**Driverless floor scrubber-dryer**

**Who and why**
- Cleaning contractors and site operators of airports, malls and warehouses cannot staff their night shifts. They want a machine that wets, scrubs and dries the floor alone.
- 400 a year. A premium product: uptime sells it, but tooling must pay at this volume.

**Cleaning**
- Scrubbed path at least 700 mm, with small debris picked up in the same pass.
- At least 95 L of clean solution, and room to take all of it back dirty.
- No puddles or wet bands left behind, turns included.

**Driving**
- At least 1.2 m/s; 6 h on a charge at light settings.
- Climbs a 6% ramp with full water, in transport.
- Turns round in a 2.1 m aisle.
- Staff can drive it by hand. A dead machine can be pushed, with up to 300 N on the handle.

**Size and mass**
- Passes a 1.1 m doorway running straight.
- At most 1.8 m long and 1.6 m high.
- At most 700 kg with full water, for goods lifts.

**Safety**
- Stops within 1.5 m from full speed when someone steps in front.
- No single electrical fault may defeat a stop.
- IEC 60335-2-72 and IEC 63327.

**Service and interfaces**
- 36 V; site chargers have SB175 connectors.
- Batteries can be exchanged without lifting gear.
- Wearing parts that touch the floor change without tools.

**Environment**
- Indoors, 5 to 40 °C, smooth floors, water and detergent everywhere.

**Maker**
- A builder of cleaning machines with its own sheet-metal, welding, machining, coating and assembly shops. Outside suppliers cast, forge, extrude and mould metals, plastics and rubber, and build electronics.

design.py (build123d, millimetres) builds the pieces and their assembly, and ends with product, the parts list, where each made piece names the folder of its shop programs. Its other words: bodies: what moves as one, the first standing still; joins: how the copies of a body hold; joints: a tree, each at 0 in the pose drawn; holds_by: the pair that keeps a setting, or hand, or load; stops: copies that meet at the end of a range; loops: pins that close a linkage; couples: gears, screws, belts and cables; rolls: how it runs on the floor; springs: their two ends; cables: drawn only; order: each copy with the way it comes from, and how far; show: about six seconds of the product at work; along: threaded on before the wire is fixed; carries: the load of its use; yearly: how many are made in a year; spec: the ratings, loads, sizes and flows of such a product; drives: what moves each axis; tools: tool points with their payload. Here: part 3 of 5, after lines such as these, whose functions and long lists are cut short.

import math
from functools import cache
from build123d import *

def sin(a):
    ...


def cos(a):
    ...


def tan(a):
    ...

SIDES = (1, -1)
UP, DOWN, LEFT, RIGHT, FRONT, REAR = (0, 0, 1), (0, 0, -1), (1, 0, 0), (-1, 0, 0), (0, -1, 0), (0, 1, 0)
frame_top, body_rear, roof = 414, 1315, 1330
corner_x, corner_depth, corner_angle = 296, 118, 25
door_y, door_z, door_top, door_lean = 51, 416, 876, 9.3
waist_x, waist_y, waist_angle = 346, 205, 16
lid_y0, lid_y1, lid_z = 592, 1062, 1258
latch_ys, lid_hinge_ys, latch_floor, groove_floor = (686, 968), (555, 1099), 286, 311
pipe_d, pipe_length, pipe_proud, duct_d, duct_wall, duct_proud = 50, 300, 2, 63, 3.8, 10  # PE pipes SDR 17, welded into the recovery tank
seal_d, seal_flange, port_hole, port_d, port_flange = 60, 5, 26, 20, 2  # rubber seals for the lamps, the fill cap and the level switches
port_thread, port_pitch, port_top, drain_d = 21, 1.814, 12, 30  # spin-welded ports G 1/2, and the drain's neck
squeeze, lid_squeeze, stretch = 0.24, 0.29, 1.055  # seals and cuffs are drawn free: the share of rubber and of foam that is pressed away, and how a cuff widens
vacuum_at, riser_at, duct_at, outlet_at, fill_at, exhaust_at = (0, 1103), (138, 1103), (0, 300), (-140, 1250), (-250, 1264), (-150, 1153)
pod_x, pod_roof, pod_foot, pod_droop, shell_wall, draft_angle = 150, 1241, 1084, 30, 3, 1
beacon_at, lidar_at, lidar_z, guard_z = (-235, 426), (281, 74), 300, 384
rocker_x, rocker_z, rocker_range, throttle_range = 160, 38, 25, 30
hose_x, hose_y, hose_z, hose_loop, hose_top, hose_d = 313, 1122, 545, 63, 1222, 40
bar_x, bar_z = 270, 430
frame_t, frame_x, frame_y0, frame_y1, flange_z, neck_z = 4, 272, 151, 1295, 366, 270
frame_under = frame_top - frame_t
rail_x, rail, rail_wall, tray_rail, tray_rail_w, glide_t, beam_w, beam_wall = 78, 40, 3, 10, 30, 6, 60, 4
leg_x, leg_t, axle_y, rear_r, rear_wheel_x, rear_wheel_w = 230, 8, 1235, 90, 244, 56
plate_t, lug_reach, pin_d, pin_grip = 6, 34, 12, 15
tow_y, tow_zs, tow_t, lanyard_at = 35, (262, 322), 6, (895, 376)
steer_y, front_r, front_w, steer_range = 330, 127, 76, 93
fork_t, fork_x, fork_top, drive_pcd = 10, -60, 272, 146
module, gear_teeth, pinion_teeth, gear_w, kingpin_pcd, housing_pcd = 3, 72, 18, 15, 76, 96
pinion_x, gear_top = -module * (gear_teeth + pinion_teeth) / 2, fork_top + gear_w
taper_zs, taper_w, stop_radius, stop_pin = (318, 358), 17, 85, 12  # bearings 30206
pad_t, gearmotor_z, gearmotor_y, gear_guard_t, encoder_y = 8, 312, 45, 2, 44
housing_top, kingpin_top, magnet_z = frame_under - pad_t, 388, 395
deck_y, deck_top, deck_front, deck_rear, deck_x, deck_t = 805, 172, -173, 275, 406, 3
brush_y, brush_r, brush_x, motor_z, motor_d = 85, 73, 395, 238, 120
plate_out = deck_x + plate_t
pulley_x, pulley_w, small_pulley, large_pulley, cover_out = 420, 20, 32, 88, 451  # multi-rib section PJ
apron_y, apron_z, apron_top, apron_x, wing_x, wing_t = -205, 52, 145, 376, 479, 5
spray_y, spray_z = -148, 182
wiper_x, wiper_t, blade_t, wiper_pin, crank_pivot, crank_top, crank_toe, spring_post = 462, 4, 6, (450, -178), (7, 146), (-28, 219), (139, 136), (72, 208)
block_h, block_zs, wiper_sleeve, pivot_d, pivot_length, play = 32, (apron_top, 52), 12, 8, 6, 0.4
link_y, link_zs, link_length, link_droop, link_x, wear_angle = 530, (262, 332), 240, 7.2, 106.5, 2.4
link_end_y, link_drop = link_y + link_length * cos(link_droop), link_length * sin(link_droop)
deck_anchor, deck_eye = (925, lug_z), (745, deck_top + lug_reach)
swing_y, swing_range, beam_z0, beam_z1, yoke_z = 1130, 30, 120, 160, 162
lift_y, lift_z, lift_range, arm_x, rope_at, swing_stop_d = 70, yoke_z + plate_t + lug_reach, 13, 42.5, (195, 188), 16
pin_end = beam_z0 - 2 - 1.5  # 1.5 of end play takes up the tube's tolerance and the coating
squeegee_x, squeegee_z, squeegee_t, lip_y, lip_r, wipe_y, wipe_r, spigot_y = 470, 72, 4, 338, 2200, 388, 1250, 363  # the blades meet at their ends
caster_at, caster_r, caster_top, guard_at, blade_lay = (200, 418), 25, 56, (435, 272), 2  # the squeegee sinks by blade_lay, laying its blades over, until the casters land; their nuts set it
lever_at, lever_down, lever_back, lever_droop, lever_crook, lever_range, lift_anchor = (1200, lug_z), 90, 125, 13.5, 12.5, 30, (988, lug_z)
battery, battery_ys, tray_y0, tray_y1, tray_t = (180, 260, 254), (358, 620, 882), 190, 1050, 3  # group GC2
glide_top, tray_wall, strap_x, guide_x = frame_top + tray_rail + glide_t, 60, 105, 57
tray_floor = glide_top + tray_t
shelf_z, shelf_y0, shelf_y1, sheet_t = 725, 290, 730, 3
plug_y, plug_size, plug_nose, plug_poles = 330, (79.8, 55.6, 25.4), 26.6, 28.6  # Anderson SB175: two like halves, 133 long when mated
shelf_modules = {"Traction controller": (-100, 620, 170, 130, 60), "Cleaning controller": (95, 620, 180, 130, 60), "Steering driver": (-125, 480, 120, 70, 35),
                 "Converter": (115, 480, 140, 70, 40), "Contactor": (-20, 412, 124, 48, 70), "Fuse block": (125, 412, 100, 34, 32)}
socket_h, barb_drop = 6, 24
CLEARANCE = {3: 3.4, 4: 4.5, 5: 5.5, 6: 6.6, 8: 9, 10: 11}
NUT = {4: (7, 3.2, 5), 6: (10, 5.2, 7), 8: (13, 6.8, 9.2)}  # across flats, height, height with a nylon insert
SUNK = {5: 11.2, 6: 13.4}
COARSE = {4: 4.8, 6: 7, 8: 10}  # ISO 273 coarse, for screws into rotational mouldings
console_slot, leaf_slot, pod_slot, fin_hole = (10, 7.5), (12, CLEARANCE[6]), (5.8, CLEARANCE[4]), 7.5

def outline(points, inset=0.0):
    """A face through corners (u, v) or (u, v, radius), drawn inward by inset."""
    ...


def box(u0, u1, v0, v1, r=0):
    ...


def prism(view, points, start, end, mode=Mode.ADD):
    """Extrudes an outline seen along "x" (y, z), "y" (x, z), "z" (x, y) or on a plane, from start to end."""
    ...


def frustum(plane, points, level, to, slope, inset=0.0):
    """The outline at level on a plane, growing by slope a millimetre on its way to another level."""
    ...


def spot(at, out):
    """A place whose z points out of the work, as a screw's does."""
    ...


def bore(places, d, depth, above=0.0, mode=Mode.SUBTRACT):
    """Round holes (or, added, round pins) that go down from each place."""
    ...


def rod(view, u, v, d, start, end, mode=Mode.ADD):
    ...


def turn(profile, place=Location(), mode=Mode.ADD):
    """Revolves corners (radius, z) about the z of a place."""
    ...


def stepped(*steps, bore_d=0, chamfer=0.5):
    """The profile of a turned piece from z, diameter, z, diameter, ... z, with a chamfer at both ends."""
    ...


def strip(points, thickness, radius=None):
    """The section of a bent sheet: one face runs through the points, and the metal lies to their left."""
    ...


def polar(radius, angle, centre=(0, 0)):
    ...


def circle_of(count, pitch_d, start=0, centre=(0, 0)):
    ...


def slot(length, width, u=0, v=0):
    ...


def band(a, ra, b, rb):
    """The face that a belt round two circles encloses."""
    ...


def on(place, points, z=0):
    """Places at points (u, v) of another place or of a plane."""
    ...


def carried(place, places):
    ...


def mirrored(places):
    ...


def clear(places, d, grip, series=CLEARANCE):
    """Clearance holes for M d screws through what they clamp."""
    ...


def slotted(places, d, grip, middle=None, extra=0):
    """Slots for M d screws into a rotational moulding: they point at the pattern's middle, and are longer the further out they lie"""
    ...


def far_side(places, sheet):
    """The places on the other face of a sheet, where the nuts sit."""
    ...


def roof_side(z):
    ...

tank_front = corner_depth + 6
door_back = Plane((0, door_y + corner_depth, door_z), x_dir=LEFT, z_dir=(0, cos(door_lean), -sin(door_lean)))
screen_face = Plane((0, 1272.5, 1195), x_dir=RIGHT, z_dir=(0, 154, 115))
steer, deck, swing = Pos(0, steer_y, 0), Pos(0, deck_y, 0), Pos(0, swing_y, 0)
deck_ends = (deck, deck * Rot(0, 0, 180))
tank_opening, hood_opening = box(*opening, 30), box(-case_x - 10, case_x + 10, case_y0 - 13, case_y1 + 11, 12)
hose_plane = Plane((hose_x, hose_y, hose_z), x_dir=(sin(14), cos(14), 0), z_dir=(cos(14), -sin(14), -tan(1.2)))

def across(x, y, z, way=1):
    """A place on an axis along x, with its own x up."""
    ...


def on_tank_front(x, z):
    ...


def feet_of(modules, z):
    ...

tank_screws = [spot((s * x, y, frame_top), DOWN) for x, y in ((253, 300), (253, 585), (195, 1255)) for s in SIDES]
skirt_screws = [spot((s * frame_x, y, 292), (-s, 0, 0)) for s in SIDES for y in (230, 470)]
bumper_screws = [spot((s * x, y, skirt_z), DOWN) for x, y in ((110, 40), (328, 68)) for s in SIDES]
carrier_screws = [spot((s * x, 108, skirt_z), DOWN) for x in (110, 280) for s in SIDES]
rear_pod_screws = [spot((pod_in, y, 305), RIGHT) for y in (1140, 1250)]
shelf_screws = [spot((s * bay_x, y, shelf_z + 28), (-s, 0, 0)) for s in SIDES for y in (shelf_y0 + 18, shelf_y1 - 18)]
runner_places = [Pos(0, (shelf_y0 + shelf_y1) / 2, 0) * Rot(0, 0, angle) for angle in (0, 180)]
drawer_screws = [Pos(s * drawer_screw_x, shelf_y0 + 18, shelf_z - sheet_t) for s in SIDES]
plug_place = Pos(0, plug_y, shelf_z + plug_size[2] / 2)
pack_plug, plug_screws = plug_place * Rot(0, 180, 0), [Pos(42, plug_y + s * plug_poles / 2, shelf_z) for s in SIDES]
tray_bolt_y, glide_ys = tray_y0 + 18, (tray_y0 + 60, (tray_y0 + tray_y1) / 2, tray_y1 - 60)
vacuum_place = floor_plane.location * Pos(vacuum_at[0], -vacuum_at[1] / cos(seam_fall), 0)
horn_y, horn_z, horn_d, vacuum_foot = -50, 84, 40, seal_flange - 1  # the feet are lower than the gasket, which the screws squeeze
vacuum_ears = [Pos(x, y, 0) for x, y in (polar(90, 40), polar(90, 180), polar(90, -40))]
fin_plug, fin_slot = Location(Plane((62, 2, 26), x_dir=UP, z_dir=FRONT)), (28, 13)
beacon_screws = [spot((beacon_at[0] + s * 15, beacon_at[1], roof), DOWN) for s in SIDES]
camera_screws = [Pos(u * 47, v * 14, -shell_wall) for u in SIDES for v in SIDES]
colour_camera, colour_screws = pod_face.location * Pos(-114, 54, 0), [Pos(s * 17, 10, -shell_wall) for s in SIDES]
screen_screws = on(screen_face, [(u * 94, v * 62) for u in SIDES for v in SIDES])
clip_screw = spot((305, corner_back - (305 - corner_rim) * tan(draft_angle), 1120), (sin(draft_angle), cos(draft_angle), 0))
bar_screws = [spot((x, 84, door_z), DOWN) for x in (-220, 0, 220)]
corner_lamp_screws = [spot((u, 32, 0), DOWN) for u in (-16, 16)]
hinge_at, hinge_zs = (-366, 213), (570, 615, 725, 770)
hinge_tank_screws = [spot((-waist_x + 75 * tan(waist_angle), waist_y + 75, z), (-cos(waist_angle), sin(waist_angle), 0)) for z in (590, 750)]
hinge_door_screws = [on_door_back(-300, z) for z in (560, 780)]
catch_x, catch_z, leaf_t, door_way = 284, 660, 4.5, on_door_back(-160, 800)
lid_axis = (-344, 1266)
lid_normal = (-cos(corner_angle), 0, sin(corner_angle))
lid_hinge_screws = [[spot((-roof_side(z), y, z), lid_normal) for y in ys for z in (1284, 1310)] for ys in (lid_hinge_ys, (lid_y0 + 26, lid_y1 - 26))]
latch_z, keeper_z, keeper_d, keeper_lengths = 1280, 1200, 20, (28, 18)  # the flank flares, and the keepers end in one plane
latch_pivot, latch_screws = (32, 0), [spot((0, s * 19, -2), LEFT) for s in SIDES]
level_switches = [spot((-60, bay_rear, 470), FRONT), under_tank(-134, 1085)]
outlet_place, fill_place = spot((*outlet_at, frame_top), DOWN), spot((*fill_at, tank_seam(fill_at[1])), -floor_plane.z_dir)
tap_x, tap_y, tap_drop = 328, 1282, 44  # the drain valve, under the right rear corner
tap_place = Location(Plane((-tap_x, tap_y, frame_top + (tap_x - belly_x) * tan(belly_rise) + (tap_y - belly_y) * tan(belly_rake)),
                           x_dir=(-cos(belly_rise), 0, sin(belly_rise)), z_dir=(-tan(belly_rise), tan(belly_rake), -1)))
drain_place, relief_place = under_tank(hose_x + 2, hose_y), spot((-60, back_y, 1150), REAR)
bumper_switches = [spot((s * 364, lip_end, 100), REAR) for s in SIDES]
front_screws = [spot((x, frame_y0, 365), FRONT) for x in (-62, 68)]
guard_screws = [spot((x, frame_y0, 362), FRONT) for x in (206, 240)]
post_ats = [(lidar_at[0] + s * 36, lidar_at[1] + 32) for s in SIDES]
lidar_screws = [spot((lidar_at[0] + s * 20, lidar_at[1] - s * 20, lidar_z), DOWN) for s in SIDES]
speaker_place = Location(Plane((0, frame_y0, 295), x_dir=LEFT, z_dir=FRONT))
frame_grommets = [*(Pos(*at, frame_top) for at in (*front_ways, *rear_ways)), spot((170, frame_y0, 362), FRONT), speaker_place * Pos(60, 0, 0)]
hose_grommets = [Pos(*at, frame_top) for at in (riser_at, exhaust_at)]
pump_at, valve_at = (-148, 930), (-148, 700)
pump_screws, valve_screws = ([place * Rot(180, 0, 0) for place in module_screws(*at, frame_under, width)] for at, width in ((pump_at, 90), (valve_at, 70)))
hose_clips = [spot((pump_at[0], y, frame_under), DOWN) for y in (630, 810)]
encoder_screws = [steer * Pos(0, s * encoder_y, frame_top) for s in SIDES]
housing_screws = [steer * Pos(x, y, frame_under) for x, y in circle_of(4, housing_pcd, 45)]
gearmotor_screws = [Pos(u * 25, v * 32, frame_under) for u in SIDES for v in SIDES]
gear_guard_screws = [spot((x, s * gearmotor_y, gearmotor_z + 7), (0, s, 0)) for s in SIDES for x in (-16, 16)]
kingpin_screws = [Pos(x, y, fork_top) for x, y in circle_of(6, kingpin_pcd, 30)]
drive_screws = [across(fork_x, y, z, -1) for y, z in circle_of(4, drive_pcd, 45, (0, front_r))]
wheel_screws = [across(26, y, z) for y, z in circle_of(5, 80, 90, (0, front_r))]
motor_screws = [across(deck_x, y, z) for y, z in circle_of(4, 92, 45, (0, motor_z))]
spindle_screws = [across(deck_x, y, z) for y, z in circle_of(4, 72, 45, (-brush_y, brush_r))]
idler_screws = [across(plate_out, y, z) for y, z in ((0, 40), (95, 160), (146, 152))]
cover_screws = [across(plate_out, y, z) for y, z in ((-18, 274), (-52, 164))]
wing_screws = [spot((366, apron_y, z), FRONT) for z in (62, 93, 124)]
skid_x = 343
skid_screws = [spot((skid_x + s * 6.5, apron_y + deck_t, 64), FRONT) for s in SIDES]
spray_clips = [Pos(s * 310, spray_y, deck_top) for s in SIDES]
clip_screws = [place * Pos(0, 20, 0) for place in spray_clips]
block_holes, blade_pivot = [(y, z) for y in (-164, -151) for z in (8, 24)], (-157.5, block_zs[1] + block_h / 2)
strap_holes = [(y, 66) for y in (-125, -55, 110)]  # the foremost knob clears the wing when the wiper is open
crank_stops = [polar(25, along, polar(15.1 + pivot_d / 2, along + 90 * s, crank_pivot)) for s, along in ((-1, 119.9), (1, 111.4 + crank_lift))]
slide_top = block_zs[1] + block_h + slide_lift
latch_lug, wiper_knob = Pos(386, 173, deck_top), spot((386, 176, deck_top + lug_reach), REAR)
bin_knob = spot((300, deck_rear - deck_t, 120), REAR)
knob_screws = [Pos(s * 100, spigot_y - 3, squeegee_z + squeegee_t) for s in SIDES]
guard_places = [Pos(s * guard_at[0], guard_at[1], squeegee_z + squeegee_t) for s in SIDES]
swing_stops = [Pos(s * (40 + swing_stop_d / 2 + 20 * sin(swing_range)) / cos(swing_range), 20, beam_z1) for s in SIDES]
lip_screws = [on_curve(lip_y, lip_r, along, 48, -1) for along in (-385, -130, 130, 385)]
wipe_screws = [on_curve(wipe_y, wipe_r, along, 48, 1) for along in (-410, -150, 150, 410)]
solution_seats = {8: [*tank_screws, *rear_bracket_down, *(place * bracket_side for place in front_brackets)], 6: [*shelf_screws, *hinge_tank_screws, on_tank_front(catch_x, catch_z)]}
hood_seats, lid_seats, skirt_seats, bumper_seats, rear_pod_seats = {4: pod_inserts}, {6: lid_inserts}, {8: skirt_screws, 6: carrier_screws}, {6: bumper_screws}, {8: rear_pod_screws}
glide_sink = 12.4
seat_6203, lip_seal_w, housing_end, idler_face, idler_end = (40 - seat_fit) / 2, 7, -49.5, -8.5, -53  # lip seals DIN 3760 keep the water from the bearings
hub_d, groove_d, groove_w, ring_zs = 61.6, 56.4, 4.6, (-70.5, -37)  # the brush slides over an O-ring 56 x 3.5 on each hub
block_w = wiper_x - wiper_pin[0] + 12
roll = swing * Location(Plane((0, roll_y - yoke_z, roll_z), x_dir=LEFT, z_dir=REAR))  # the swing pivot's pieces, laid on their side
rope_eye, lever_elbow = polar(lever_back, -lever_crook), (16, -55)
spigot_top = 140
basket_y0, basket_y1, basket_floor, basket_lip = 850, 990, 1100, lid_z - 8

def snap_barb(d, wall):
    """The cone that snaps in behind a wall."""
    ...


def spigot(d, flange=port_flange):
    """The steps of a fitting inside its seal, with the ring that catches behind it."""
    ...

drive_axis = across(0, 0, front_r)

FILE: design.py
plug_end = plug_size[0] - plug_nose / 2


def make_battery_plug():
    """One half of an Anderson SB175, about the middle of the mated pair. Its nose laps that of the other half, and its leads leave at the end."""
    nose, width, height = plug_nose / 2, plug_size[1] / 2, plug_size[2] / 2
    with BuildPart() as part:
        prism("y", [(-nose, -height), (plug_end, -height, 2), (plug_end, height, 2), (nose, height), (nose, -0.1), (-nose, -0.1)], -width, width)
        prism("x", box(4 - width, width - 4, 3 - height, -3), -nose - 8, -nose)
        rod("y", -nose - 5, -4.5, 4, 4 - width, width - 4)  # the contacts' sprung detent
        prism("x", box(3.9 - width, width - 3.9, 2.9, height - 2.9), nose, nose + 8.5, Mode.SUBTRACT)
        rod("y", nose + 5, 4.5, 4.2, 3.9 - width, width - 3.9, Mode.SUBTRACT)
        for s in SIDES:
            rod("x", s * plug_poles / 2, 0, 14, plug_end - 10, plug_end, Mode.SUBTRACT)
        clear(carried(plug_place.inverse(), plug_screws), 6, 2 * height)
    return part.part


terminal = (58, 98)


def make_battery():
    with BuildPart() as part:
        prism("z", box(-battery[0] / 2, battery[0] / 2, -battery[1] / 2, battery[1] / 2, 8), 0, battery[2])
        for s in SIDES:
            rod("z", s * terminal[0], s * terminal[1], 18, battery[2], battery[2] + 16)
    return part.part


def make_terminal_boot():
    with BuildPart() as part:
        turn([(8.6, 2), (13, 2), (13, 20, 3), (0, 20), (0, 16), (8.6, 16)])
        prism("z", box(0, 14, -6, 6), 2, 16, Mode.SUBTRACT)
    return part.part


fuse_h = 46


def make_main_fuse():
    with BuildPart() as part:
        turn(stepped(2, 28, 16, bore_d=18))
        prism("z", box(-15, 15, -13, 13, 4), 16, fuse_h)
    return part.part


def make_vacuum_motor():
    with BuildPart() as part:
        turn([(22, vacuum_foot), (73, vacuum_foot, 4), (73, 108, 8), (46, 112), (46, 186, 6), (0, 186), (0, 30), (22, 30)])
        for ear in vacuum_ears:
            prism("z", band((0.75 * ear.position.X, 0.75 * ear.position.Y), 12, (ear.position.X, ear.position.Y), 10), vacuum_foot, 11)
        bore(vacuum_ears, 17, 0, vacuum_foot, Mode.ADD)
        slotted(vacuum_ears, 6, 11, Vector())
        rod("x", horn_y, horn_z, horn_d, -110, 0)
        rod("x", horn_y, horn_z, horn_d - 6, -110, -70, Mode.SUBTRACT)
    return part.part


exhaust_end = vacuum_place * Pos(exhaust_at[0], horn_y, horn_z + 56)


def make_exhaust_elbow():
    x = exhaust_at[0]
    with BuildPart() as part:
        rod("x", horn_y, horn_z, horn_d + 6, x, -88)
        rod("z", x, horn_y, 52, horn_z - 26, horn_z + 76)
        rod("x", horn_y, horn_z, horn_d / stretch, x, -88, Mode.SUBTRACT)
        rod("z", x, horn_y, 44, horn_z - 22, horn_z + 76, Mode.SUBTRACT)
    return part.part


cuff_depth, elbow_z, elbow_turn = 40, 28, 37  # the suction hose is screwed this deep into its cuffs


def make_riser_cuff():
    """It is pushed 30 over a pipe that ends at z = 0."""
    with BuildPart() as part:
        turn(stepped(-30, pipe_d + 8, cuff_depth, bore_d=44))
        rod("z", 0, 0, pipe_d / stretch, -30, 0, Mode.SUBTRACT)
    return part.part


def make_squeegee_cuff():
    """An elbow on the squeegee's spigot, which leads the hose into its loop."""
    with BuildPart() as part:
        turn(stepped(-30, 46, -4, 54, elbow_z + 27, chamfer=2))
        rod("x", 0, elbow_z, 52, 0, 20 + cuff_depth)
        rod("z", 0, 0, 38 / stretch, -30, elbow_z + 19, Mode.SUBTRACT)
        rod("x", 0, elbow_z, 34, 0, 20, Mode.SUBTRACT)
        rod("x", 0, elbow_z, 44, 20, 20 + cuff_depth, Mode.SUBTRACT)
    return part.part


def make_oval_plug():
    with BuildPart() as part:
        for grown, z0, z1 in ((1, -sheet_t - 1.5, -sheet_t), (0, -sheet_t, 0), (2, 0, 1.5)):
            prism("z", slot(*(size + 2 * grown for size in fin_slot)), z0, z1)
        rod("z", 3, 0, 4, 0, 1.5, Mode.SUBTRACT)
    return part.part


def make_hose_clip():
    with BuildPart() as part:
        turn(stepped(-frame_t, 6, 0, 14, 2, 5, barb_drop - 7, chamfer=0))
        snap_barb(6, frame_t - 0.1)
        rod("y", 0, barb_drop, 17, -4, 4)
        rod("y", 0, barb_drop, 12, -4, 4, Mode.SUBTRACT)
    return part.part


tap_open = 90


def make_drain_valve():
    with BuildPart() as part:
        turn(stepped(0, port_thread, port_top, 28, tap_drop))
        rod("y", 0, tap_drop, 32, -20, 20)
        rod("y", 0, tap_drop, 18, 20, 46)
        rod("x", 0, tap_drop, 10, 0, 24.1)
        rod("x", 0, tap_drop, 13, 24.1, 27)  # the stem's nut
        for y, z in ((5, tap_drop - 13), (-13, tap_drop + 5)):  # the lever's two stops
            prism("x", box(y, y + 4, z, z + 4), 0, 23)
        rod("z", 0, 0, 13, -20, tap_drop, Mode.SUBTRACT)
        rod("y", 0, tap_drop, 14, -9, 46, Mode.SUBTRACT)
    return part.part


def make_valve_lever():
    with BuildPart() as part:
        prism("x", slot(10, 36, 0, tap_drop - 13), 19, 24)
        rod("x", 0, tap_drop, 13.6, 19, 24)
        rod("x", 0, tap_drop, 10.1, 19, 24, Mode.SUBTRACT)
    return part.part


float_x, float_z, pipe_socket = 74, -61, 30
float_rise = round(6 - math.sqrt(29 ** 2 - 22 ** 2) - float_z, 1)


def clamped_socket():
    """A socket for the standpipe, and the worm-drive clamp that draws it tight."""
    rod("z", 0, 0, 60, 4 - pipe_socket, 16 - pipe_socket)
    rod("y", 33, 10 - pipe_socket, 10, -12, 12)
    rod("z", 0, 0, pipe_d - 0.08, -pipe_socket, 0, Mode.SUBTRACT)


def make_float_cage():
    """The air's only way into the head is the round seat over the ball."""
    with BuildPart() as part:
        prism("z", band((0, 0), 29, (-float_x, 0), 38), 6, 46)
        turn(stepped(-pipe_socket, 58, 6, chamfer=0))
        prism("z", band((0, 0), 22, (-float_x, 0), 22), 10, 43, Mode.SUBTRACT)
        clamped_socket()
        for x in (0, -float_x):
            rod("z", x, 0, 44, 0, 10, Mode.SUBTRACT)
        for x, y in circle_of(10, 68, 0, (-float_x, 0)):
            rod("z", x, y, 5, -90, 6)
        rod("z", -float_x, 0, 76, -93, -90)
    return part.part


def make_float_ball():
    with BuildPart() as part:
        Sphere(29)
    return part.part


def make_inlet_elbow():
    with BuildPart() as part:
        rod("z", 0, 0, 58, -pipe_socket, 76)
        rod("y", 0, 46, 50, -92, 0)
        rod("y", 0, 46, 44, -92, 0, Mode.SUBTRACT)
        rod("z", 0, 0, 46, 0, 72, Mode.SUBTRACT)
        clamped_socket()
    return part.part


def make_lid_seal():
    edge = tank_opening
    with BuildPart() as part:
        prism("z", outline(edge, -12), lid_z - 4, lid_z - 4 + 4 / (1 - lid_squeeze))
        prism("z", outline(edge, -4), lid_z - 3, lid_z + 4, Mode.SUBTRACT)
        prism("z", edge, lid_z - 14, lid_z - 4)
        prism("z", outline(edge, 1), basket_lip, lid_z, Mode.SUBTRACT)
        prism("z", outline(edge, 10), lid_z - 15, lid_z, Mode.SUBTRACT)
    return part.part


def make_fill_cap():
    with BuildPart() as part:
        turn(stepped(-12, pipe_d, seal_flange, 76, seal_flange + 4, chamfer=1.5))
        prism("z", [(*polar(39 if k % 2 else 33, 15 * k), 4) for k in range(24)], seal_flange + 4, 24)
    return part.part


hose_lean = math.degrees(math.atan(12 / (hose_top - hose_z)))
hose_rise = Pos(2 * hose_loop, 0, 0) * Rot(0, 0, -hose_lean) * Rot(-90, 0, 0)
hose_drop = Rot(-90, 0, 0)


def make_drain_hose():
    def ribs(length):
        wave = [p for z in range(0, length, 9) for p in ((17, z), (17, z + 2.5), (hose_d / 2, z + 4), (hose_d / 2, z + 7.5))]
        return [(15, 0), *wave, (17, length), (15, length)]

    with BuildPart() as part:
        turn(ribs(252), hose_drop)
        turn(stepped(4, 44, 56, bore_d=drain_d - 1), hose_plane.location.inverse() * drain_place)
        turn(ribs(666), hose_rise)
        turn(stepped(666, 48, 700, 52, 746, bore_d=30), hose_rise)
        add(Solid.revolve(Plane.XZ * Face(Wire.make_circle(16.9), [Wire.make_circle(15.1)]).moved(Pos(-hose_loop, 0)), 184, Axis.Z).moved(Pos(hose_loop, 0, 0) * Rot(0, 0, -2)))
        for k in range(1, 20):
            turn(stepped(-2, hose_d, 2, bore_d=32, chamfer=1), Pos(hose_loop, 0, 0) * Rot(0, 0, 9 * k) * Pos(-hose_loop, 0, 0) * hose_drop)
    return part.part


def make_drain_cap():
    with BuildPart() as part:
        turn(stepped(726, 31, 746, 57, 754, 53, 760, 56, 766))
        prism("x", strip([(-10, 766), (-30, 766), (-30, 676), (-24.5, 676)], 2, 2), -9, 9)
    return part.part


def make_drain_clip():
    centre = hose_plane.location * hose_rise * Pos(0, 0, clip_screw.position.Z - hose_z)
    x, y, z = centre.position
    with BuildPart() as part:
        foot = [(clip_screw.position.X + u, clip_screw.position.Y - u * tan(draft_angle) + v) for u, v in ((17, 3), (-9, 3), (-9, 0), (21, 0))]
        prism("z", [*foot, (x, y - 4), (x - 5, y + 2)], z - 7, z + 7)
        turn(stepped(-7, hose_d + 6, 7), centre)
        bore([centre], hose_d + 0.1, 12, 12, Mode.SUBTRACT)
        prism(Plane((x, y, z), x_dir=(1, 1, 0), z_dir=UP), box(0, 30, -16, 16), -12, 12, Mode.SUBTRACT)  # the hose snaps out here
        clear([clip_screw], 6, 3)
    return part.part


def make_depth_camera():
    with BuildPart() as part:
        prism("z", slot(90, 25), -24, 1)
        prism("z", box(-52, 52, -18, 18, 3), -shell_wall - 3, -shell_wall)
        prism("z", slot(86, 21), 0, 1, Mode.SUBTRACT)
        bore(camera_screws, 3, 3)
    return part.part


def make_camera_glass():
    with BuildPart() as part:
        prism("z", slot(86, 21), 0, 1.2)
        for u, d in ((-32, 9), (-10, 13), (16, 9), (32, 8)):
            rod("z", u, 0, d, 0.6, 1.2, Mode.SUBTRACT)
    return part.part


def make_colour_camera():
    with BuildPart() as part:
        turn([(0, -22), (13, -22), (13, 1), (10, 1), (9, -1), (0, 0.5)])
        prism("z", box(-21, 21, -14, 14, 3), -shell_wall - 3, -shell_wall)
        bore(colour_screws, 3, 3)
    return part.part


lidar_holes = carried(Pos(*lidar_at, lidar_z).inverse(), lidar_screws)


def make_lidar():
    with BuildPart() as part:
        prism("z", box(-25, 25, -25, 25, 4), 0, 38)
        turn([(0, 38), (23, 38), (21, 66), (22.5, 66), (22.5, 72, 2), (0, 72)])
        bore(lidar_holes, 4, 8)
    return part.part


def make_speaker():
    with BuildPart() as part:
        prism("z", slot(76, 16), 0, 3)
        turn([(0, 0), (25, 0), (25, 16), *(p for r in (22, 16, 10) for p in ((r, 16), (r, 14), (r - 3, 14), (r - 3, 16))), (0, 16)])
        clear([Pos(s * 32, 0, 0) for s in SIDES], 4, 3)
    return part.part


def make_light_bar():
    with BuildPart() as part:
        prism("z", box(0.3 - bar_x, bar_x - 0.3, door_y + 1, 71.7, 6), door_z - 3, bar_z - 0.3)
        prism("z", box(-235, 235, 66, 92, 4), door_z - 3, door_z)
        clear(bar_screws[1:2], 4, 3, COARSE)
        slotted(bar_screws[::2], 4, 3)
    return part.part


def make_corner_lamp():
    with BuildPart() as part:
        prism("z", box(-35.7, 35.7, -1, 19.7, 6), -3, bar_z - door_z - 0.3)
        prism("z", box(-24, 24, 14, 40, 4), -3, 0)
        slotted(corner_lamp_screws, 4, 3)
    return part.part


def make_headlamp():
    with BuildPart() as part:
        turn(stepped(-20, pipe_d - 2, *spigot(pipe_d, seal_flange), chamfer=0))
        turn([(0, seal_flange), (39, seal_flange), (39, 20), (33, 20), (31, 14), (0, 14)])
        for x, y in circle_of(3, 30, 90):
            turn([(0, 14), (9, 14), (9, 19, 4), (0, 19)], Pos(x, y, 0))
    return part.part


def make_headlamp_bezel():
    with BuildPart() as part:
        turn([(33, 20), (43, 20), (43, 30, 3), (38, 30), (37, 27), (35, 29), (33, 27)])
    return part.part


def make_beacon_dome():
    with BuildPart() as part:
        turn([(0, 24), (23, 24), (19, 44, 7), (0, 44)])
    return part.part


def make_touchscreen():
    with BuildPart() as part:
        prism("z", box(-100, 100, -68, 68, 6), 0, 4)
        prism("z", box(-87.5, 87.5, -54.5, 54.5, 3), -28, 0)
        prism("z", box(-80, 80, -48, 48), 3.2, 4, Mode.SUBTRACT)
        clear(carried(screen_face.location.inverse(), screen_screws), 4, 4)
    return part.part


def make_key_switch():
    with BuildPart() as part:
        turn(stepped(-36, 22, 0, 30, 8))
        prism("x", [(-4, 8), (4, 8), (11, 32, 5), (-11, 32, 5)], -1.2, 1.2)
    return part.part


def make_stop_button():
    with BuildPart() as part:
        turn([(0, -42), (11, -42), (11, 0), (15, 0), (15, 8), (11, 8), (11, 16), (20, 18), (20, 28, 7), (0, 30)])
    return part.part


def make_encoder():
    """Its pilot sits in the bore of the kingpin housing, and its face stands 2 over the magnet."""
    with BuildPart() as part:
        turn(stepped(magnet_z + 5 - frame_top, 36, -6, 61.9, 0, 76, 4))
        prism("z", slot(16, 2 * encoder_y + 16), 0, 4)
        clear([Pos(0, s * encoder_y, 0) for s in SIDES], 4, 4)
    return part.part


def dog(plane, radius, start, end, z0, z1):
    """A sector of a hinge's knuckle, which stops it."""
    add(Solid.make_cylinder(radius, abs(z1 - z0), angle=end - start).moved(plane.location * Pos(0, 0, min(z0, z1)) * Rot(0, 0, start)))


swing_open = 100


def make_lid_hinge(end, moving):
    y, way = (lid_hinge_screws[moving][2 * end].position.Y, (1 - 2 * end))
    joint = (lid_y0 - 4, lid_y1 + 4)[end]
    axis, toward = Plane((lid_axis[0], joint, lid_axis[1]), x_dir=LEFT, z_dir=FRONT), way * (1 - 2 * moving)
    face = [(-roof_side(z), z) for z in (1268, 1320)]
    off = [(x + 4 * lid_normal[0], z + 4 * lid_normal[2]) for x, z in face]
    with BuildPart() as part:
        prism("y", [face[0], face[1], off[1], (off[0][0] + 2.8, off[0][1] + 6), (lid_axis[0], lid_axis[1] + 5), (lid_axis[0], lid_axis[1] - 3)], y - 15, y + 15)
        rod(axis, 0, 0, 16, toward * 0.2, toward * (abs(y - joint) + 15))
        if moving:  # the heel on which the open lid rests against the tank
            prism(axis.rotated((0, swing_open - 283.4, 0)), box(0, 24, -3, 3), toward * 15, toward * 45)
        rod(axis, 0, 0, 6.1 if moving else 6, way * 0.3, -way * 24, Mode.SUBTRACT if moving else Mode.ADD)
        clear(lid_hinge_screws[moving][2 * end:2 * end + 2], 6, 4, COARSE)
    return part.part


hinge_plane = Plane((*hinge_at, hinge_zs[1] + 3), x_dir=LEFT, z_dir=DOWN)


def make_door_hinge_leaf():
    with BuildPart() as part:
        for x, zs in ((hinge_at[0], (626, 714)), (-322, (544, 796))):
            prism(door_back, box(x, -282, *(-(z - door_z) / cos(door_lean) for z in zs), 4), 0, leaf_t)
        rod("z", *hinge_at, 22, hinge_zs[1] + 6, hinge_zs[2] - 0.5)
        rod("z", *hinge_at, 8.2, hinge_zs[1], hinge_zs[2], Mode.SUBTRACT)
        dog(hinge_plane, 10.5, 0, 80, -3.1, 2.8)
        rod("z", *hinge_at, 8.2, hinge_zs[1], hinge_zs[2], Mode.SUBTRACT)
        turn([(0, -1), (3.3, -1), (3.3, leaf_t - 3.45), (6.75, leaf_t), (6.75, 6), (0, 6)], hinge_door_screws[0], Mode.SUBTRACT)
        upper = Plane(hinge_door_screws[1].position, x_dir=door_back.y_dir, z_dir=door_back.z_dir)  # a countersunk slot
        prism(upper, slot(*leaf_slot), -1, leaf_t, Mode.SUBTRACT)
        add(frustum(upper, slot(*leaf_slot), leaf_t - 3.45, leaf_t, 1), mode=Mode.SUBTRACT)
    return part.part


def make_door_hinge():
    waist = [(-waist_x + (y - waist_y) * tan(waist_angle), y) for y in (298, 256)]
    out = [(x - 4 * cos(waist_angle), y + 4 * sin(waist_angle)) for x, y in waist]
    with BuildPart() as part:
        for z0, z1 in (hinge_zs[:2], hinge_zs[2:]):
            prism("z", [*waist, (hinge_at[0] + 5, 244), (hinge_at[0] + 3, hinge_at[1]), (hinge_at[0] - 3, hinge_at[1]), (hinge_at[0], 249), (out[1][0] + 1.15, out[1][1] + 4), out[0]], z0 + 4, z1 - 4)
            rod("z", *hinge_at, 22, z0, z1)
        rod("z", *hinge_at, 8, hinge_zs[0], hinge_zs[3])
        dog(hinge_plane, 10.5, 80 + swing_open, 280, 3.1, -2.8)
        slotted(hinge_tank_screws, 6, 4)
    return part.part


latch_open = 60


def make_latch_base():
    x, z = latch_pivot
    with BuildPart() as part:
        prism("x", box(-25, 25, -11, 9, 5), 0, 4)
        for s in SIDES:
            prism("y", [(3, -10), (x + 8, z - 9, 7), (x + 8, z + 14, 7), (3, 8)], s * 8.5, s * 12)
        rod("y", x, z, 6, -12, 12)
        prism("y", [polar(r, a, latch_pivot) for r, a in ((9, latch_open - 46), (13, latch_open - 46), (13, 60), (9, 60))], -9, 9)
        clear(latch_screws, 6, 4, COARSE)
    return part.part


def make_latch_lever():
    """It hangs from the lid and ends in a T-handle; the ramp on its hook draws the lid down on its seal as it goes under the keeper."""
    (x, z), under, inside = latch_pivot, keeper_z - keeper_d / 2 + 0.1 - latch_z, groove_floor + 14.2 - latch_floor
    with BuildPart() as part:
        rod("y", x, z, 15, -8, 8)
        prism("y", [(x - 4, z), (x + 4, z), (inside + 7, -30), (inside + 7, under - 12, 6), (x - 10, under - 12, 1), (x - 10, under - 10), (x + 2, under), (inside, under), (inside, -32)], -8, 8)
        rod("y", inside + 7.5, under + 4, 14, -20, 20)
        rod("y", x, z, 6.2, -9, 9, Mode.SUBTRACT)
    return part.part


def make_keeper(length):
    with BuildPart() as part:
        turn(stepped(0, keeper_d, length, bore_d=CLEARANCE[6]))
        rod("z", 0, 0, 11, length - 4, length, Mode.SUBTRACT)
    return part.part


def make_grip(bore_d=24.2):
    with BuildPart() as part:
        turn([(bore_d / 2, -120), (19, -120), (19, -115), (16, -113), (16, -6), (18, -5), (18, 0, 2), (0, 0), (0, -3), (bore_d / 2, -3)])
    return part.part


def make_rocker_housing():
    with BuildPart() as part:
        prism("x", [(-20, -20, 20), (20, -20, 20), (20, rocker_z, 5), (-20, rocker_z, 5)], -22, 22)
        rod("x", 0, 0, 25, -22, 22, Mode.SUBTRACT)
        rod("y", 0, rocker_z, 24.2, -8.1, 8.1, Mode.SUBTRACT)
        rod("y", 0, rocker_z, 12, -14, 14)
    return part.part


def make_rocker():
    with BuildPart() as part:
        rod("y", 0, rocker_z, 24, -8, 8)
        prism("y", [(-5, rocker_z), (5, rocker_z), (4, rocker_z + 36, 3), (-4, rocker_z + 36, 3)], -8, 8)
        rod("y", 0, rocker_z, 12.1, -8, 8, Mode.SUBTRACT)
    return part.part


beacon_holes = carried(Pos(*beacon_at, roof).inverse(), beacon_screws)
catch_gap, magnet_t = (tank_front - corner_depth) * cos(door_lean), 4.4


# ---- Where every copy goes, in the order of assembly
places, bodies, joins = {}, {"frame": []}, []


def copy_of(name, body, place):
    places.setdefault(name, []).append(place)
    bodies.setdefault(body, []).append(f"{name}-{len(places[name])}")
    return bodies[body][-1]


def step(copies, way, travel):
    if isinstance(way, list):
        return {"put": copies, "path": [[round(v, 3) for v in move] for move in way]}
    return {"put": copies, "from": [round(v, 5) for v in Vector(way).normalized()], "travel": travel}


def latest(name):
    return name if name[-1].isdigit() and "-" in name else f"{name}-{len(places[name])}"


def put(name, body, where=Location(), way=None, travel=300, **held):
    """A step for each place; a copy comes along its own z unless told. Joins are given as kind=piece."""
    steps = []
    for place in where if isinstance(where, list) else [where]:
        copy = copy_of(name, body, place)
        joins.extend([copy, latest(other), kind] for kind, others in held.items() for other in ([others] if isinstance(others, str) else others))
        steps.append(step([copy], way or place.z_axis.direction, travel))
    return steps


def unit(parts, way, travel=300, **held):
    """The parts (name, body, place) of one bought unit go in together; joins hold the first."""
    copies = [copy_of(*part) for part in parts]
    joins.extend([copies[0], latest(other), kind] for kind, other in held.items())
    return [step(copies, way, travel)]


def group(name, way, travel, *steps):
    return [{"group": name, "steps": sum(steps, [])}, step(["@" + name], way, travel)]


def each(steps):
    return sum(steps, [])


def out_of(place, way=1):
    return place.z_axis.direction * way


def screws(name, body, spots, grip, travel=None):
    ways = {}
    for place in spots:
        ways.setdefault(tuple(round(v, 5) for v in out_of(place)), []).append(copy_of(name, body, place * Pos(0, 0, grip)))
    return [step(copies, way, travel or float(name.rpartition("x")[2]) + 2) for way, copies in ways.items()]


def inserts(body, seats, host):
    """They are pressed hot into blind pockets, to their full length; the rotational moulds take no loose inserts to mould in"""
    return each(put(f"Insert M{d}", body, spots, travel=20, press=host) for d, spots in seats.items())


def clinch_nuts(d, body, spots, sheet, host):
    return put(f"Clinch nut M{d}", body, far_side(spots, sheet), travel=6, press=host)


def sealed(name, place, tank, travel=80):
    """A light fitting that is pushed into its rubber seal."""
    return put("Port seal", "frame", place, travel=20, press=tank) + put(name, "frame", place, travel=travel, press="Port seal")


def pin(body, place, *way_in):
    clip = place * Pos(0, 0, -pin_grip - 1.22)
    return put("Pivot pin", body, place, [out_of(place) * 21, *way_in] if way_in else None, 22) + put("Clip", body, clip, -clip.x_axis.direction, 22, snap="Pivot pin")


def bearing(size, inner, outer, place, way, seat):
    return unit([(f"Bearing {size} outer", outer, place), (f"Bearing {size} inner", inner, place)], way, 60, press=seat)

def shaft_end(body, place):
    return put("Shaft end washer", body, place, travel=10) + screws("Sunk screw M6x16", body, [place], 4)


def on_washers(name, washer, spots, grip, thickness, way=None, body="frame", travel=30):
    """Screws whose heads bear on plastic, or over a slot."""
    seats = [p * Pos(0, 0, grip) for p in spots]
    return put(washer, body, seats, way, 30) + put(name, body, [p * Pos(0, 0, thickness) for p in seats], way, travel)


def cameras(spots, way):
    return each(unit([("Depth camera", "frame", p), ("Camera glass", "frame", p)], way(p), 150) + screws("Screw M3x6", "frame", carried(p, camera_screws), shell_wall) for p in spots)


def modules(table, z):
    return each(put(name, "frame", Pos(x, y, z), travel=100) for name, (x, y, *_) in table.items())


def hanging_lug(x, y):
    return Pos(x, y, frame_under) * Rot(180, 0, 90)


def actuator(name, anchor, eye, side):
    way = Vector(0, eye[0] - anchor[0], eye[1] - anchor[1])
    return [(piece, f"{name} {body}", Location(Plane((0, *at), x_dir=(side, 0, 0), z_dir=way))) for piece, body, at in (("Actuator", "actuator", anchor), ("Actuator rod", "rod", eye))]


def frame_weldment():
    plate = "Frame plate"
    return each([
        put(plate, "frame"), clinch_nuts(6, "frame", front_screws + guard_screws + pump_screws + valve_screws, frame_t, plate),
        put("Frame rail", "frame", [Pos(s * rail_x, 172, frame_under) for s in SIDES], DOWN, weld=plate),
        put("Kingpin pad", "frame", steer, DOWN, weld=[plate, "Frame rail-1", "Frame rail-2"]),
        put("Tray rail", "frame", [Pos(s * rail_x, 0, frame_top) for s in SIDES], weld=plate), put("Tray stop", "frame", weld=plate),
        put("Wheel leg", "frame", [Pos(leg_x, 0, 0), Pos(-leg_x - leg_t, 0, 0)], DOWN, 400, weld=plate),
        put("Cross beam", "frame", swing, DOWN, weld=["Wheel leg-1", "Wheel leg-2"]), put("Swing stop", "frame", carried(swing, swing_stops), travel=30, weld="Cross beam"),
        put("Link hanger", "frame", [Pos(rail_x + rail / 2, 0, 0), Pos(-rail_x - rail / 2 - plate_t, 0, 0)], DOWN, weld=plate),
        put("Lug", "frame", [hanging_lug(0, deck_anchor[0]), hanging_lug(0, lift_anchor[0]), hanging_lug(-8.5, lever_at[0])], DOWN, weld=plate),
        each(put("Steering stop", "frame", Pos(s * stop_radius, steer_y + 14, frame_under - rail), DOWN, weld=f"Frame rail-{k + 1}") for k, s in enumerate(SIDES)),
        put("Tow plate", "frame", [Pos(0, 0, z) for z in tow_zs], FRONT, weld=plate),
        each(put("Tow gusset", "frame", Pos(s * (rail_x + 8), 0, 0), DOWN, weld=[plate, f"Frame rail-{k + 1}"]) for k, s in enumerate(SIDES))])


def rear_wheel(s, body):
    hub = across(s * rear_wheel_x, axle_y, rear_r, s)
    return each([
        put("Axle collar", "frame", hub * Pos(0, 0, -6)),
        group(body, out_of(hub), 100,
              unit([("Rear wheel", body, hub), ("Rear tyre", body, hub * Pos(0, 0, rear_wheel_w / 2))], UP),
              bearing(6205, "frame", body, hub * Pos(0, 0, 2), out_of(hub, -1), "Rear wheel"),
              put("Axle sleeve", "frame", hub * Pos(0, 0, 17)),
              bearing(6205, "frame", body, hub * Pos(0, 0, 37), out_of(hub), "Rear wheel")),
        put("End washer", "frame", hub * Pos(0, 0, 52)), screws("Screw M8x20", "frame", [hub * Pos(0, 0, 52)], plate_t)])


def steering():
    axle, worm = steer * drive_axis, steer * Pos(pinion_x, 0, 0)
    shaft = worm * Rot(0, 0, 180 / pinion_teeth)
    taper = [[("Taper cup", "frame", steer * Pos(0, 0, z)), ("Taper cone", "fork", steer * Pos(0, 0, z))] for z in taper_zs]
    return each([
        group("steering unit", DOWN, 420,
              put("Fork", "fork", steer),
              put("Steering gear", "fork", steer * Pos(0, 0, fork_top)),
              put("Stop pin", "fork", steer * Pos(0, -stop_radius, fork_top), press="Steering gear"),
              put("Kingpin", "fork", steer), screws("Cap screw M10x35", "fork", carried(steer, kingpin_screws), gear_w + 10),
              group("kingpin housing", UP, 120, put("Kingpin housing", "frame", steer), unit(taper[0], DOWN, 60, press="Kingpin housing"),
                    put("Kingpin sleeve", "fork", steer * Pos(0, 0, taper_zs[0] + taper_w), travel=90), unit(taper[1], UP, 80, press="Kingpin housing")),
              put("Shaft nut", "fork", steer * Pos(0, 0, taper_zs[1] + taper_w), travel=60),
              put("Magnet holder", "fork", steer, travel=60, glue="Kingpin"), put("Magnet", "fork", steer * Pos(0, 0, magnet_z), travel=60, glue="Magnet holder"),
              unit([*((f"Traction {name}", "fork", axle) for name in ("gearbox", "motor", "encoder")), ("Traction hub", "front wheel", axle),
                    ("Traction brake", "fork", Pos(axle.position)), ("Brake lever", "brake lever", Pos(axle.position))], LEFT),
              screws("Cap screw M8x20", "fork", carried(steer, drive_screws), fork_t),
              unit([("Front rim", "front wheel", axle), ("Front tyre", "front wheel", axle)], LEFT),
              screws("Screw M8x20", "front wheel", carried(steer, wheel_screws), 10)),
        screws("Screw M8x25", "frame", housing_screws, frame_t),
        put("Steering encoder", "frame", steer * Pos(0, 0, frame_top), travel=40), screws("Screw M4x8", "frame", encoder_screws, 4),
        group("steering drive", [(0, 0, -4), (-60, 0, 0), (0, 0, -16), (0, 120, 0), (0, 0, -420)], 0,
              unit([("Steering gearmotor", "frame", worm), ("Steering shaft", "pinion", shaft * Rot(180, 0, 0))], UP),
              put("Key", "pinion", shaft * Pos(8, 0, fork_top + 10), shaft.x_axis.direction, 20),
              put("Pinion", "pinion", shaft * Pos(0, 0, fork_top + 1), DOWN, 40), shaft_end("pinion", shaft * Pos(0, 0, fork_top + 1) * Rot(180, 0, 0)),
              put("Gear guard", "frame", worm, DOWN, 80), screws("Screw M5x10", "frame", carried(worm, gear_guard_screws), gear_guard_t)),
        screws("Screw M6x16", "frame", carried(worm, gearmotor_screws), frame_t)])


def link_pair(body, z):
    root = Pos(0, link_y, z) * Rot(-link_droop, 0, 0)
    return group(body, REAR, 400,
                 put("Link tube", body, root * across(0, 78, 0)),
                 put("Link", body, root * Pos(link_x, 0, 0), LEFT, weld="Link tube"), put("Link", body, root * Pos(-link_x - plate_t, 0, 0), RIGHT, weld="Link tube"),
                 each(put("Bush 12", body, root * across(s * (link_x - 2), y, 0, s), (-s, 0, 0), 20, press=f"Link-{len(places['Link']) - (s > 0)}") for s in SIDES for y in (0, link_length))) + \
        each(pin("frame", across(s * (rail_x + rail / 2), link_y, z, -s)) for s in SIDES)


def brush_drive(end, name):
    spindle, motor, rotor, brush = end * across(deck_x, -brush_y, brush_r), end * across(deck_x, 0, motor_z), name + " rotor", name
    out, middle = out_of(spindle), pulley_x + pulley_w / 2 - deck_x
    return each([
        group(name + " spindle", [out * -45, (0, 0, -200)], 0,
              put("Spindle housing", "deck", spindle),
              bearing(6203, brush, "deck", spindle * Pos(0, 0, -42), -out, "Spindle housing"), put("Spindle sleeve", brush, spindle * Pos(0, 0, -30), travel=60),
              bearing(6203, brush, "deck", spindle * Pos(0, 0, -12), out, "Spindle housing"), put("Spindle seal", "deck", far_side([spindle], -housing_end - lip_seal_w), travel=20, press="Spindle housing"),
              put("Spindle", brush, spindle, -out, 120, press=[f"Bearing 6203 inner-{len(places['Bearing 6203 inner']) - k}" for k in (0, 1)]), put("Drive hub", brush, spindle, -out, 60),
              put("O-ring", brush, spindle * Pos(0, 0, ring_zs[0]), -out, 12, press="Drive hub"),
              put("Drive pin", brush, spindle * across(-35, 0, -61), travel=80, press="Spindle")),
        screws("Screw M6x16", "deck", carried(end, spindle_screws), plate_t),
        unit([("Brush motor", "deck", motor), ("Motor end cap", "deck", motor), ("Motor shaft", rotor, motor)], [out * -60, end.y_axis.direction * 100, (0, 0, 200)]),
        screws("Screw M6x16", "deck", carried(end, motor_screws), plate_t),
        put("Key", brush, spindle * Pos(8.5, 0, middle), UP, 10), put("Key", rotor, motor * Pos(7, 0, middle), UP, 10),
        put("Brush pulley", brush, spindle * Pos(0, 0, pulley_x - deck_x), travel=60), shaft_end(brush, spindle * Pos(0, 0, middle + pulley_w / 2)),
        put("Motor pulley", rotor, motor * Pos(0, 0, pulley_x - deck_x), travel=60), shaft_end(rotor, motor * Pos(0, 0, middle + pulley_w / 2)),
        put("Belt", "deck", end, out, 60),
        put("Drive cover", "deck", end, out, 60), on_washers("Screw M5x45", "Large washer M5", carried(end, cover_screws), cover_out - plate_out, 1, body="deck", travel=47)])


def brush_and_idler(end, other, name):
    axis, idler = end * across(0, -brush_y, brush_r), other * across(plate_out, brush_y, brush_r)
    return each([
        unit([("Brush core", name, axis), ("Bristles", name, axis)], out_of(idler), 850, press=f"O-ring-{deck_ends.index(end) + 1}"),
        group(name + " idler", out_of(idler), 80,
              put("Idler plate", "deck", other), put("Idler pin", "deck", idler, out_of(idler, -1), 40), screws("Screw M8x50", "deck", [idler], frame_t),
              group(name + " idler hub", out_of(idler, -1), 60, put("Idler hub", name, idler), put("O-ring", name, idler * Pos(0, 0, ring_zs[1]), out_of(idler, -1), 20, press=["Idler hub", "Brush core"]),
                    bearing(6203, "deck", name, idler * Pos(0, 0, -28), out_of(idler), "Idler hub"), put("Idler seal", name, idler * Pos(0, 0, idler_face - lip_seal_w), travel=20, press="Idler hub")),
              put("Heavy washer M8", "deck", far_side([idler], 28), travel=30), put("Lock nut M8", "deck", far_side([idler], 32), travel=30),
              put("Hub cap", name, far_side([idler], -idler_end - 4), travel=20, press="Idler hub")),
        screws("Knob M6x12", "deck", carried(other, idler_screws), frame_t)])


def side_wiper(s, side):
    def at(x, y, z):
        return deck * across(s * x, y, z, s)

    def block(z):
        return post * Pos(0, 0, z) * (Location() if s > 0 else Pos(0, 0, block_h) * Rot(0, 180, 0))

    def bolted(body, screw, place, grip):
        """A screw from outside and a lock nut from inside, so far apart."""
        return screws(screw, body, [place], 0) + put("Lock nut M6", body, far_side([place], grip), travel=12)

    def topped(body, x, where, washer, thickness):
        """The washer and screw that clamp a pivot sleeve to the plate behind it."""
        return put(washer, body, at(x + pivot_length, *where), travel=10) + bolted(body, "Screw M6x20", at(x + pivot_length + thickness, *where), thickness + pivot_length + wiper_t)

    arm, crank, slider, blade = (f"{side.lower()} {name}" for name in ("wiper", "crank", "slider", "blade"))
    out, inward, face, post = (s, 0, 0), (-s, 0, 0), wiper_x + wiper_t, deck * Pos(s * wiper_pin[0], wiper_pin[1], 0)
    crank_in, lean = face + 1.6, math.degrees(math.atan2(spring_post[1] - crank_top[1], spring_post[0] - crank_top[0]))
    crank_out = crank_in + wiper_t
    return each([
        put(side + " wing", "deck", deck, FRONT), screws("Screw M5x10", "deck", carried(deck, wing_screws if s > 0 else mirrored(wing_screws)), wing_t),
        group(arm, out, 200,
              put(side + " wiper arm", arm, deck), put("Wiper block", arm, block(block_zs[0]), inward, 30), put("Hinge sleeve", "deck", post * Pos(0, 0, block_zs[0]), travel=40),
              screws("Screw M4x16", arm, [at(wiper_x, y, apron_top + z) for y, z in block_holes], wiper_t),
              put("Pivot sleeve", arm, [at(face, *p) for p in (crank_pivot, *crank_stops, spring_post)], travel=10), put("Nylon washer", arm, at(face, *crank_pivot), travel=10),
              put("Wiper crank", crank, deck * Pos(s * (crank_in + wiper_t / 2) - wiper_t / 2, 0, 0), out, 30), topped(arm, face, crank_pivot, "Large washer M6", 2),
              each(bolted(arm, "Screw M6x20", at(face + pivot_length, *p), pivot_length + wiper_t) for p in crank_stops),
              put("Pivot sleeve", crank, at(crank_out, *crank_top), travel=10),
              put(side + " wiper spring", arm, deck * Location(Plane((s * crank_out, *crank_top), x_dir=(0, cos(lean), sin(lean)), z_dir=LEFT)), out, 40),
              topped(crank, crank_out, crank_top, "Washer M6", 1.6), topped(arm, face, spring_post, "Washer M6", 1.6),
              put("Nylon washer", crank, at(face, *crank_toe), inward, 20),
              group(blade, DOWN, 150, put(side + " wiper carrier", blade, deck), put("Blade sleeve", blade, far_side([at(wiper_x, *blade_pivot)], 0), travel=30),
                    put("Wiper block", slider, block(block_zs[1]), inward, 40), put("Washer M6", blade, far_side([at(wiper_x, *blade_pivot)], block_w + play), travel=10),
                    bolted(blade, "Screw M6x40", at(face, *blade_pivot), wiper_t + block_w + play + 1.6), put("Slide sleeve", "deck", post * Pos(0, 0, block_zs[1]), travel=60),
                    put(side + " wiper blade", blade, deck, out, 60), put(side + " wiper strap", blade, deck, out, 60), screws("Knob M4x12", blade, [at(face, *p) for p in strap_holes], blade_t + 2)),
              put("Washer M8", "deck", post * Pos(0, 0, slide_top), FRONT, 40), put("Hinge sleeve", "deck", post * Pos(0, 0, slide_top + 1.6), FRONT, 40),
              put("Pivot sleeve", crank, far_side([at(crank_in, *crank_toe)], 0), travel=20),
              put("Large washer M6", crank, [at(crank_out, *crank_toe), *far_side([at(crank_in, *crank_toe)], pivot_length)], travel=10),
              bolted(crank, "Screw M6x25", at(crank_out + 2, *crank_toe), 4 + wiper_t + pivot_length)),
        on_washers("Cap screw M8x140", "Washer M8", [post * Pos(0, 0, block_zs[0])], block_h + play, 1.6, body="deck", travel=142),
        put("Washer M8", "deck", far_side([post], -block_zs[1]), travel=20), put("Lock nut M8", "deck", far_side([post], 1.6 - block_zs[1]), travel=20),
        screws("Knob M6x12", arm + " knob", carried(deck, [wiper_knob] if s > 0 else mirrored([wiper_knob])), wiper_t)])


def scrub_deck():
    housing, brushes = "Deck housing", ("front brush", "rear brush")
    return each([
        group("deck", DOWN, 400,
              put(housing, "deck", deck), clinch_nuts(5, "deck", carried(deck, clip_screws), deck_t, housing),
              each(put("End plate", "deck", end, end.x_axis.direction, weld=housing) + put("Motor hood", "deck", end, weld="End plate") +
                   put("Motor gusset", "deck", end, -end.y_axis.direction, 30, weld=[housing, "End plate"]) for end in deck_ends),
              group("apron", FRONT, 100, put("Apron", "deck", deck, weld=housing), clinch_nuts(5, "deck", carried(deck, wing_screws + mirrored(wing_screws)), deck_t, "Apron")),
              put("Apron skid", "deck", [deck * Pos(s * skid_x, 0, 0) for s in SIDES], DOWN, 60), screws("Screw M4x8", "deck", carried(deck, skid_screws + mirrored(skid_screws)), deck_t),
              put("Deck pad", "deck", Pos(0, deck_eye[0], deck_top), weld=housing), put("Lug", "deck", Pos(0, deck_eye[0], deck_top) * Rot(0, 0, 90), weld="Deck pad"),
              put("Wiper lug", "deck", carried(deck, [latch_lug, *mirrored([latch_lug])]), weld=housing),
              put("Deck lug", "deck", [deck * Pos(link_x + 6.5, 0, 0), deck * Pos(-link_x - 6.5 - plate_t, 0, 0)], weld=housing),
              each(brush_drive(end, name) for end, name in zip(deck_ends, brushes)),
              each(brush_and_idler(end, other, name) for end, other, name in zip(deck_ends, deck_ends[::-1], brushes)),
              group("spray bar", UP, 60, put("Spray tube", "deck", deck * Pos(0, spray_y, spray_z)),
                    each(put("Spray clip", "deck", deck * clip, (s, 0, 0), 100, clamp="Spray tube") for s, clip in zip(SIDES, spray_clips)),
                    put("Tube plug", "deck", deck * across(380, spray_y, spray_z), glue="Spray tube"), put("Tube barb", "deck", deck * across(-380, spray_y, spray_z, -1), glue="Spray tube")),
              screws("Screw M5x10", "deck", carried(deck, clip_screws), 4),
              group("bin", LEFT, 850, put("Debris bin", "deck", deck), clinch_nuts(6, "deck", [deck * bin_knob], 1.5, "Debris bin")),
              screws("Knob M6x12", "deck", [deck * bin_knob], deck_t),
              side_wiper(1, "Left"), side_wiper(-1, "Right")),
        each(pin("deck", across(s * (link_x + 6.5 + plate_t), link_end_y, z - link_drop, s), (0, -90, 0), (s * 500, 0, 0)) for s in SIDES for z in link_zs)])


lever = Pos(0, *lever_at) * Rot(-lever_droop, 0, 0)
lever_eye, lever_tip = (tuple((lever * Pos(0, *p)).position)[1:] for p in ((0, -lever_down), rope_eye))


def pivot_bushes(body, place, host):
    return put("Bush 20", body, place * Pos(0, 0, yoke_z) * Rot(180, 0, 0), out_of(place), 30, press=host) + put("Bush 20", body, place * Pos(0, 0, beam_z0 - 2), out_of(place, -1), 30, press=host)


def pivot_end(body, place):
    end = place * spot((0, 0, pin_end), DOWN)
    return put("End washer", body, end, travel=20) + screws("Screw M8x20", body, [end], plate_t)


def squeegee_gear():
    arms, both = "squeegee arms", ["Squeegee arm-1", "Squeegee arm-2"]
    return each([
        pivot_bushes("frame", swing, "Cross beam"),
        group("yoke", [(0, 0, 60), (0, 400, 0)], 0, put("Yoke", "yoke", swing), put("Swing pin", "yoke", swing, DOWN, 30, weld="Yoke"),
              put("Lug", "yoke", [swing * Pos(s * 37, lift_y, yoke_z + plate_t) * Rot(0, 0, 90) for s in SIDES], weld="Yoke")),
        pivot_end("yoke", swing),
        group(arms, REAR, 300, put("Roll tube", arms, roll),
              put("Squeegee arm", arms, [swing * Pos(arm_x, 0, 0), swing * Pos(-arm_x - plate_t, 0, 0)], UP, weld="Roll tube"),
              put("Rope bar", arms, swing * across(0, *rope_at), UP, 100, weld=both),
              each(put("Bush 12", arms, swing * across(s * (arm_x - 2), lift_y, lift_z, s), (-s, 0, 0), 20, press=arm) for s, arm in zip(SIDES, both)),
              pivot_bushes(arms, roll, "Roll tube"),
              group("squeegee foot", REAR, 100, put("Squeegee foot", "squeegee", swing), put("Swing pin", "squeegee", roll, FRONT, 30, weld="Squeegee foot")),
              pivot_end("squeegee", roll)),
        each(pin("yoke", swing * across(s * 34, lift_y, lift_z, -s), (0, 400, 160)) for s in SIDES),
        group("lever", REAR, 200, put("Lift lever", "lever", lever), put("Bush 12", "lever", lever * across(-5, 0, 0), RIGHT, 20, press="Lift lever")),
        pin("frame", across(-11.5, *lever_at, -1)),
        unit(actuator("squeegee", lift_anchor, lever_eye, 1), [(0, -24, -54), (0, -150, 0), (0, 0, -400)]), pin("frame", across(7.5, *lift_anchor), (15, 0, 0), (0, 0, -400)), pin("lever", across(7.5, *lever_eye))])


elbow_place = swing * Pos(0, spigot_y, spigot_top) * Rot(0, 0, elbow_turn)


def squeegee():
    top, q = "Squeegee top", "squeegee"
    return each([
        group("squeegee beam", REAR, 300,
              put(top, q, swing), clinch_nuts(6, q, carried(swing, knob_screws), squeegee_t, top),
              each(group(name, DOWN, 100, put(name, q, swing, weld=top), clinch_nuts(6, q, carried(swing, spots), squeegee_t, name)) for name, spots in (("Front flange", lip_screws), ("Rear flange", wipe_screws))),
              put("Hose spigot", q, swing * Pos(0, spigot_y, squeegee_z + squeegee_t), weld=top),
              each(put(name + " blade", q, swing, DOWN, 90) + put(name + " strap", q, swing, DOWN, 90) + screws("Knob M6x16", q, carried(swing, spots), 7)
                   for name, spots in (("Front", lip_screws), ("Rear", wipe_screws))),
              each(group(side + " caster", DOWN, 100, unit([("Caster fork", q, at * Pos(0, 0, blade_lay)), ("Caster wheel", side + " caster", at * across(0, 0, caster_r + blade_lay))], UP), put("Nut M8", q, at * Pos(0, 0, squeegee_z - NUT[8][1]), travel=40)) +
                   put("Lock nut M8", q, at * Pos(0, 0, squeegee_z + squeegee_t), travel=30)
                   for side, s in (("left", 1), ("right", -1)) for at in [swing * Pos(s * caster_at[0], caster_at[1], 0)]),
              each(unit([("Guard sleeve", q, at), ("Guard wheel", side + " guard", at * Pos(0, 0, 12.5))], UP, 60) + screws("Screw M8x40", q, [at], 25) +
                   put("Lock nut M8", q, at * Pos(0, 0, -squeegee_t) * Rot(180, 0, 0), travel=90) for side, at in zip(("left", "right"), carried(swing, guard_places)))),
        screws("Knob M6x16", q, carried(swing, knob_screws), plate_t), put("Squeegee cuff", q, elbow_place, travel=40, press="Hose spigot")])


def nose():
    f = "frame"
    return each([
        put("Frame grommet", f, frame_grommets, travel=20, snap="Frame plate"), put("Hose grommet", f, hose_grommets, travel=20, snap="Frame plate"),
        put("Hose clip", f, [Location(Plane(p.position, x_dir=LEFT, z_dir=DOWN)) for p in hose_clips], travel=20, snap="Frame plate"),
        put("Speaker", f, speaker_place), screws("Screw M4x8", f, on(speaker_place, [(s * 32, 0) for s in SIDES]), 3),
        put("Tow roller", f, Pos(0, tow_y, tow_zs[0] + tow_t), FRONT), screws("Screw M8x80", f, [Pos(0, tow_y, tow_zs[1])], tow_t), put("Lock nut M8", f, spot((0, tow_y, tow_zs[0]), DOWN), travel=20),
        group("skirt", FRONT, 600, put("Skirt", f), inserts(f, skirt_seats, "Skirt"),
              put("Bumper carrier", f, way=DOWN), on_washers("Screw M6x12", "Washer M6", carrier_screws, sheet_t, 1.6),
              group("bumper", FRONT, 200, put("Bumper", f), inserts(f, bumper_seats, "Bumper"), put("Bumper switch", f, bumper_switches, travel=40, glue="Bumper")),
              on_washers("Screw M6x12", "Washer M6", bumper_screws, sheet_t, 1.6)),
        screws("Screw M8x16", f, skirt_screws, frame_t),
        put("Front shelf", f, way=FRONT), screws("Screw M6x12", f, front_screws, sheet_t),
        group("lidar", FRONT, 200, put("Lidar plate", f), put("Lidar", f, Pos(*lidar_at, lidar_z)), screws("Screw M4x12", f, lidar_screws, plate_t),
              put("Lidar post", f, [Pos(*at, lidar_z) for at in post_ats]), screws("Screw M6x16", f, [spot((*at, lidar_z), DOWN) for at in post_ats], plate_t),
              put("Lidar guard", f), screws("Screw M6x16", f, [Pos(*at, guard_z) for at in post_ats], frame_t)),
        screws("Screw M6x12", f, guard_screws, frame_t),
        each(group(side + " rear pod", (s, 0, 0), 200, put(side + " rear pod", f), inserts(f, {8: spots}, side + " rear pod")) + screws("Screw M8x20", f, spots, leg_t)
             for side, s, spots in (("Left", 1, rear_pod_screws), ("Right", -1, mirrored(rear_pod_screws))))])


def lower_body():
    f, tank, catch = "frame", "Solution tank", on_tank_front(catch_x, catch_z)
    return each([
        each(put(name, f, Pos(*at, frame_under), DOWN, 80) + on_washers("Screw M6x20", "Washer M6", spots, 10, 1.6) for (name, at), spots in zip((("Pump", pump_at), ("Valve", valve_at)), (pump_screws, valve_screws))),
        put("Glide strip", f, [Pos(s * rail_x, 0, frame_top + tray_rail) for s in SIDES]),
        screws("Sunk screw M5x12", f, [Pos(s * rail_x, y, glide_top) for s in SIDES for y in glide_ys], (SUNK[5] - glide_sink) / 2),
        group("solution tank", UP, 600, put(tank, f), inserts(f, solution_seats, tank),
              sealed("Level switch", level_switches[0], tank), put("Catch magnet", f, catch, travel=20), put("Tank port", f, [outlet_place, tap_place], travel=20, weld=tank),
              unit([("Drain valve", f, tap_place), ("Valve lever", "drain valve", tap_place)], out_of(tap_place), 30),
              put("Tank seal", f, fill_place, travel=20, press=tank), put("Fill cap", "fill cap", fill_place, travel=30),
              each(group(f"runner {k}", -place.x_axis.direction, 60, put("Shelf runner", f, place), clinch_nuts(6, f, [screw], sheet_t, "Shelf runner")) for k, (place, screw) in enumerate(zip(runner_places, drawer_screws), 1)),
              on_washers("Screw M6x12", "Washer M6", shelf_screws, sheet_t, 1.6)),
        on_washers("Bolt M8x16", "Washer M8", tank_screws[:4], frame_t, 1.6, travel=430), on_washers("Bolt M8x20", "Large washer M8", tank_screws[4:], frame_t, 2), put("Strainer", f, outlet_place, travel=30)])


def drive_shelf():
    """It is wired from above, before the recovery tank goes on. With its two front screws out, it slides through the door like a drawer."""
    f, shelf = "frame", "Drive shelf"
    return each([
        group("drive shelf", FRONT, 700, put(shelf, f), clinch_nuts(4, f, feet_of(shelf_modules, shelf_z), sheet_t, shelf), clinch_nuts(6, f, plug_screws, sheet_t, shelf),
              modules(shelf_modules, shelf_z), screws("Screw M4x8", f, feet_of(shelf_modules, shelf_z), 3),
              put("Battery plug", f, plug_place, travel=60), on_washers("Screw M6x35", "Washer M6", plug_screws, plug_size[2], 1.6, travel=40)),
        on_washers("Screw M6x12", "Washer M6", drawer_screws, sheet_t, 1.6)])


def terminal_at(side, row, end):
    return Pos(side * (battery[0] / 2 + 1) + end * terminal[0], battery_ys[row] + end * terminal[1], tray_floor + battery[2])
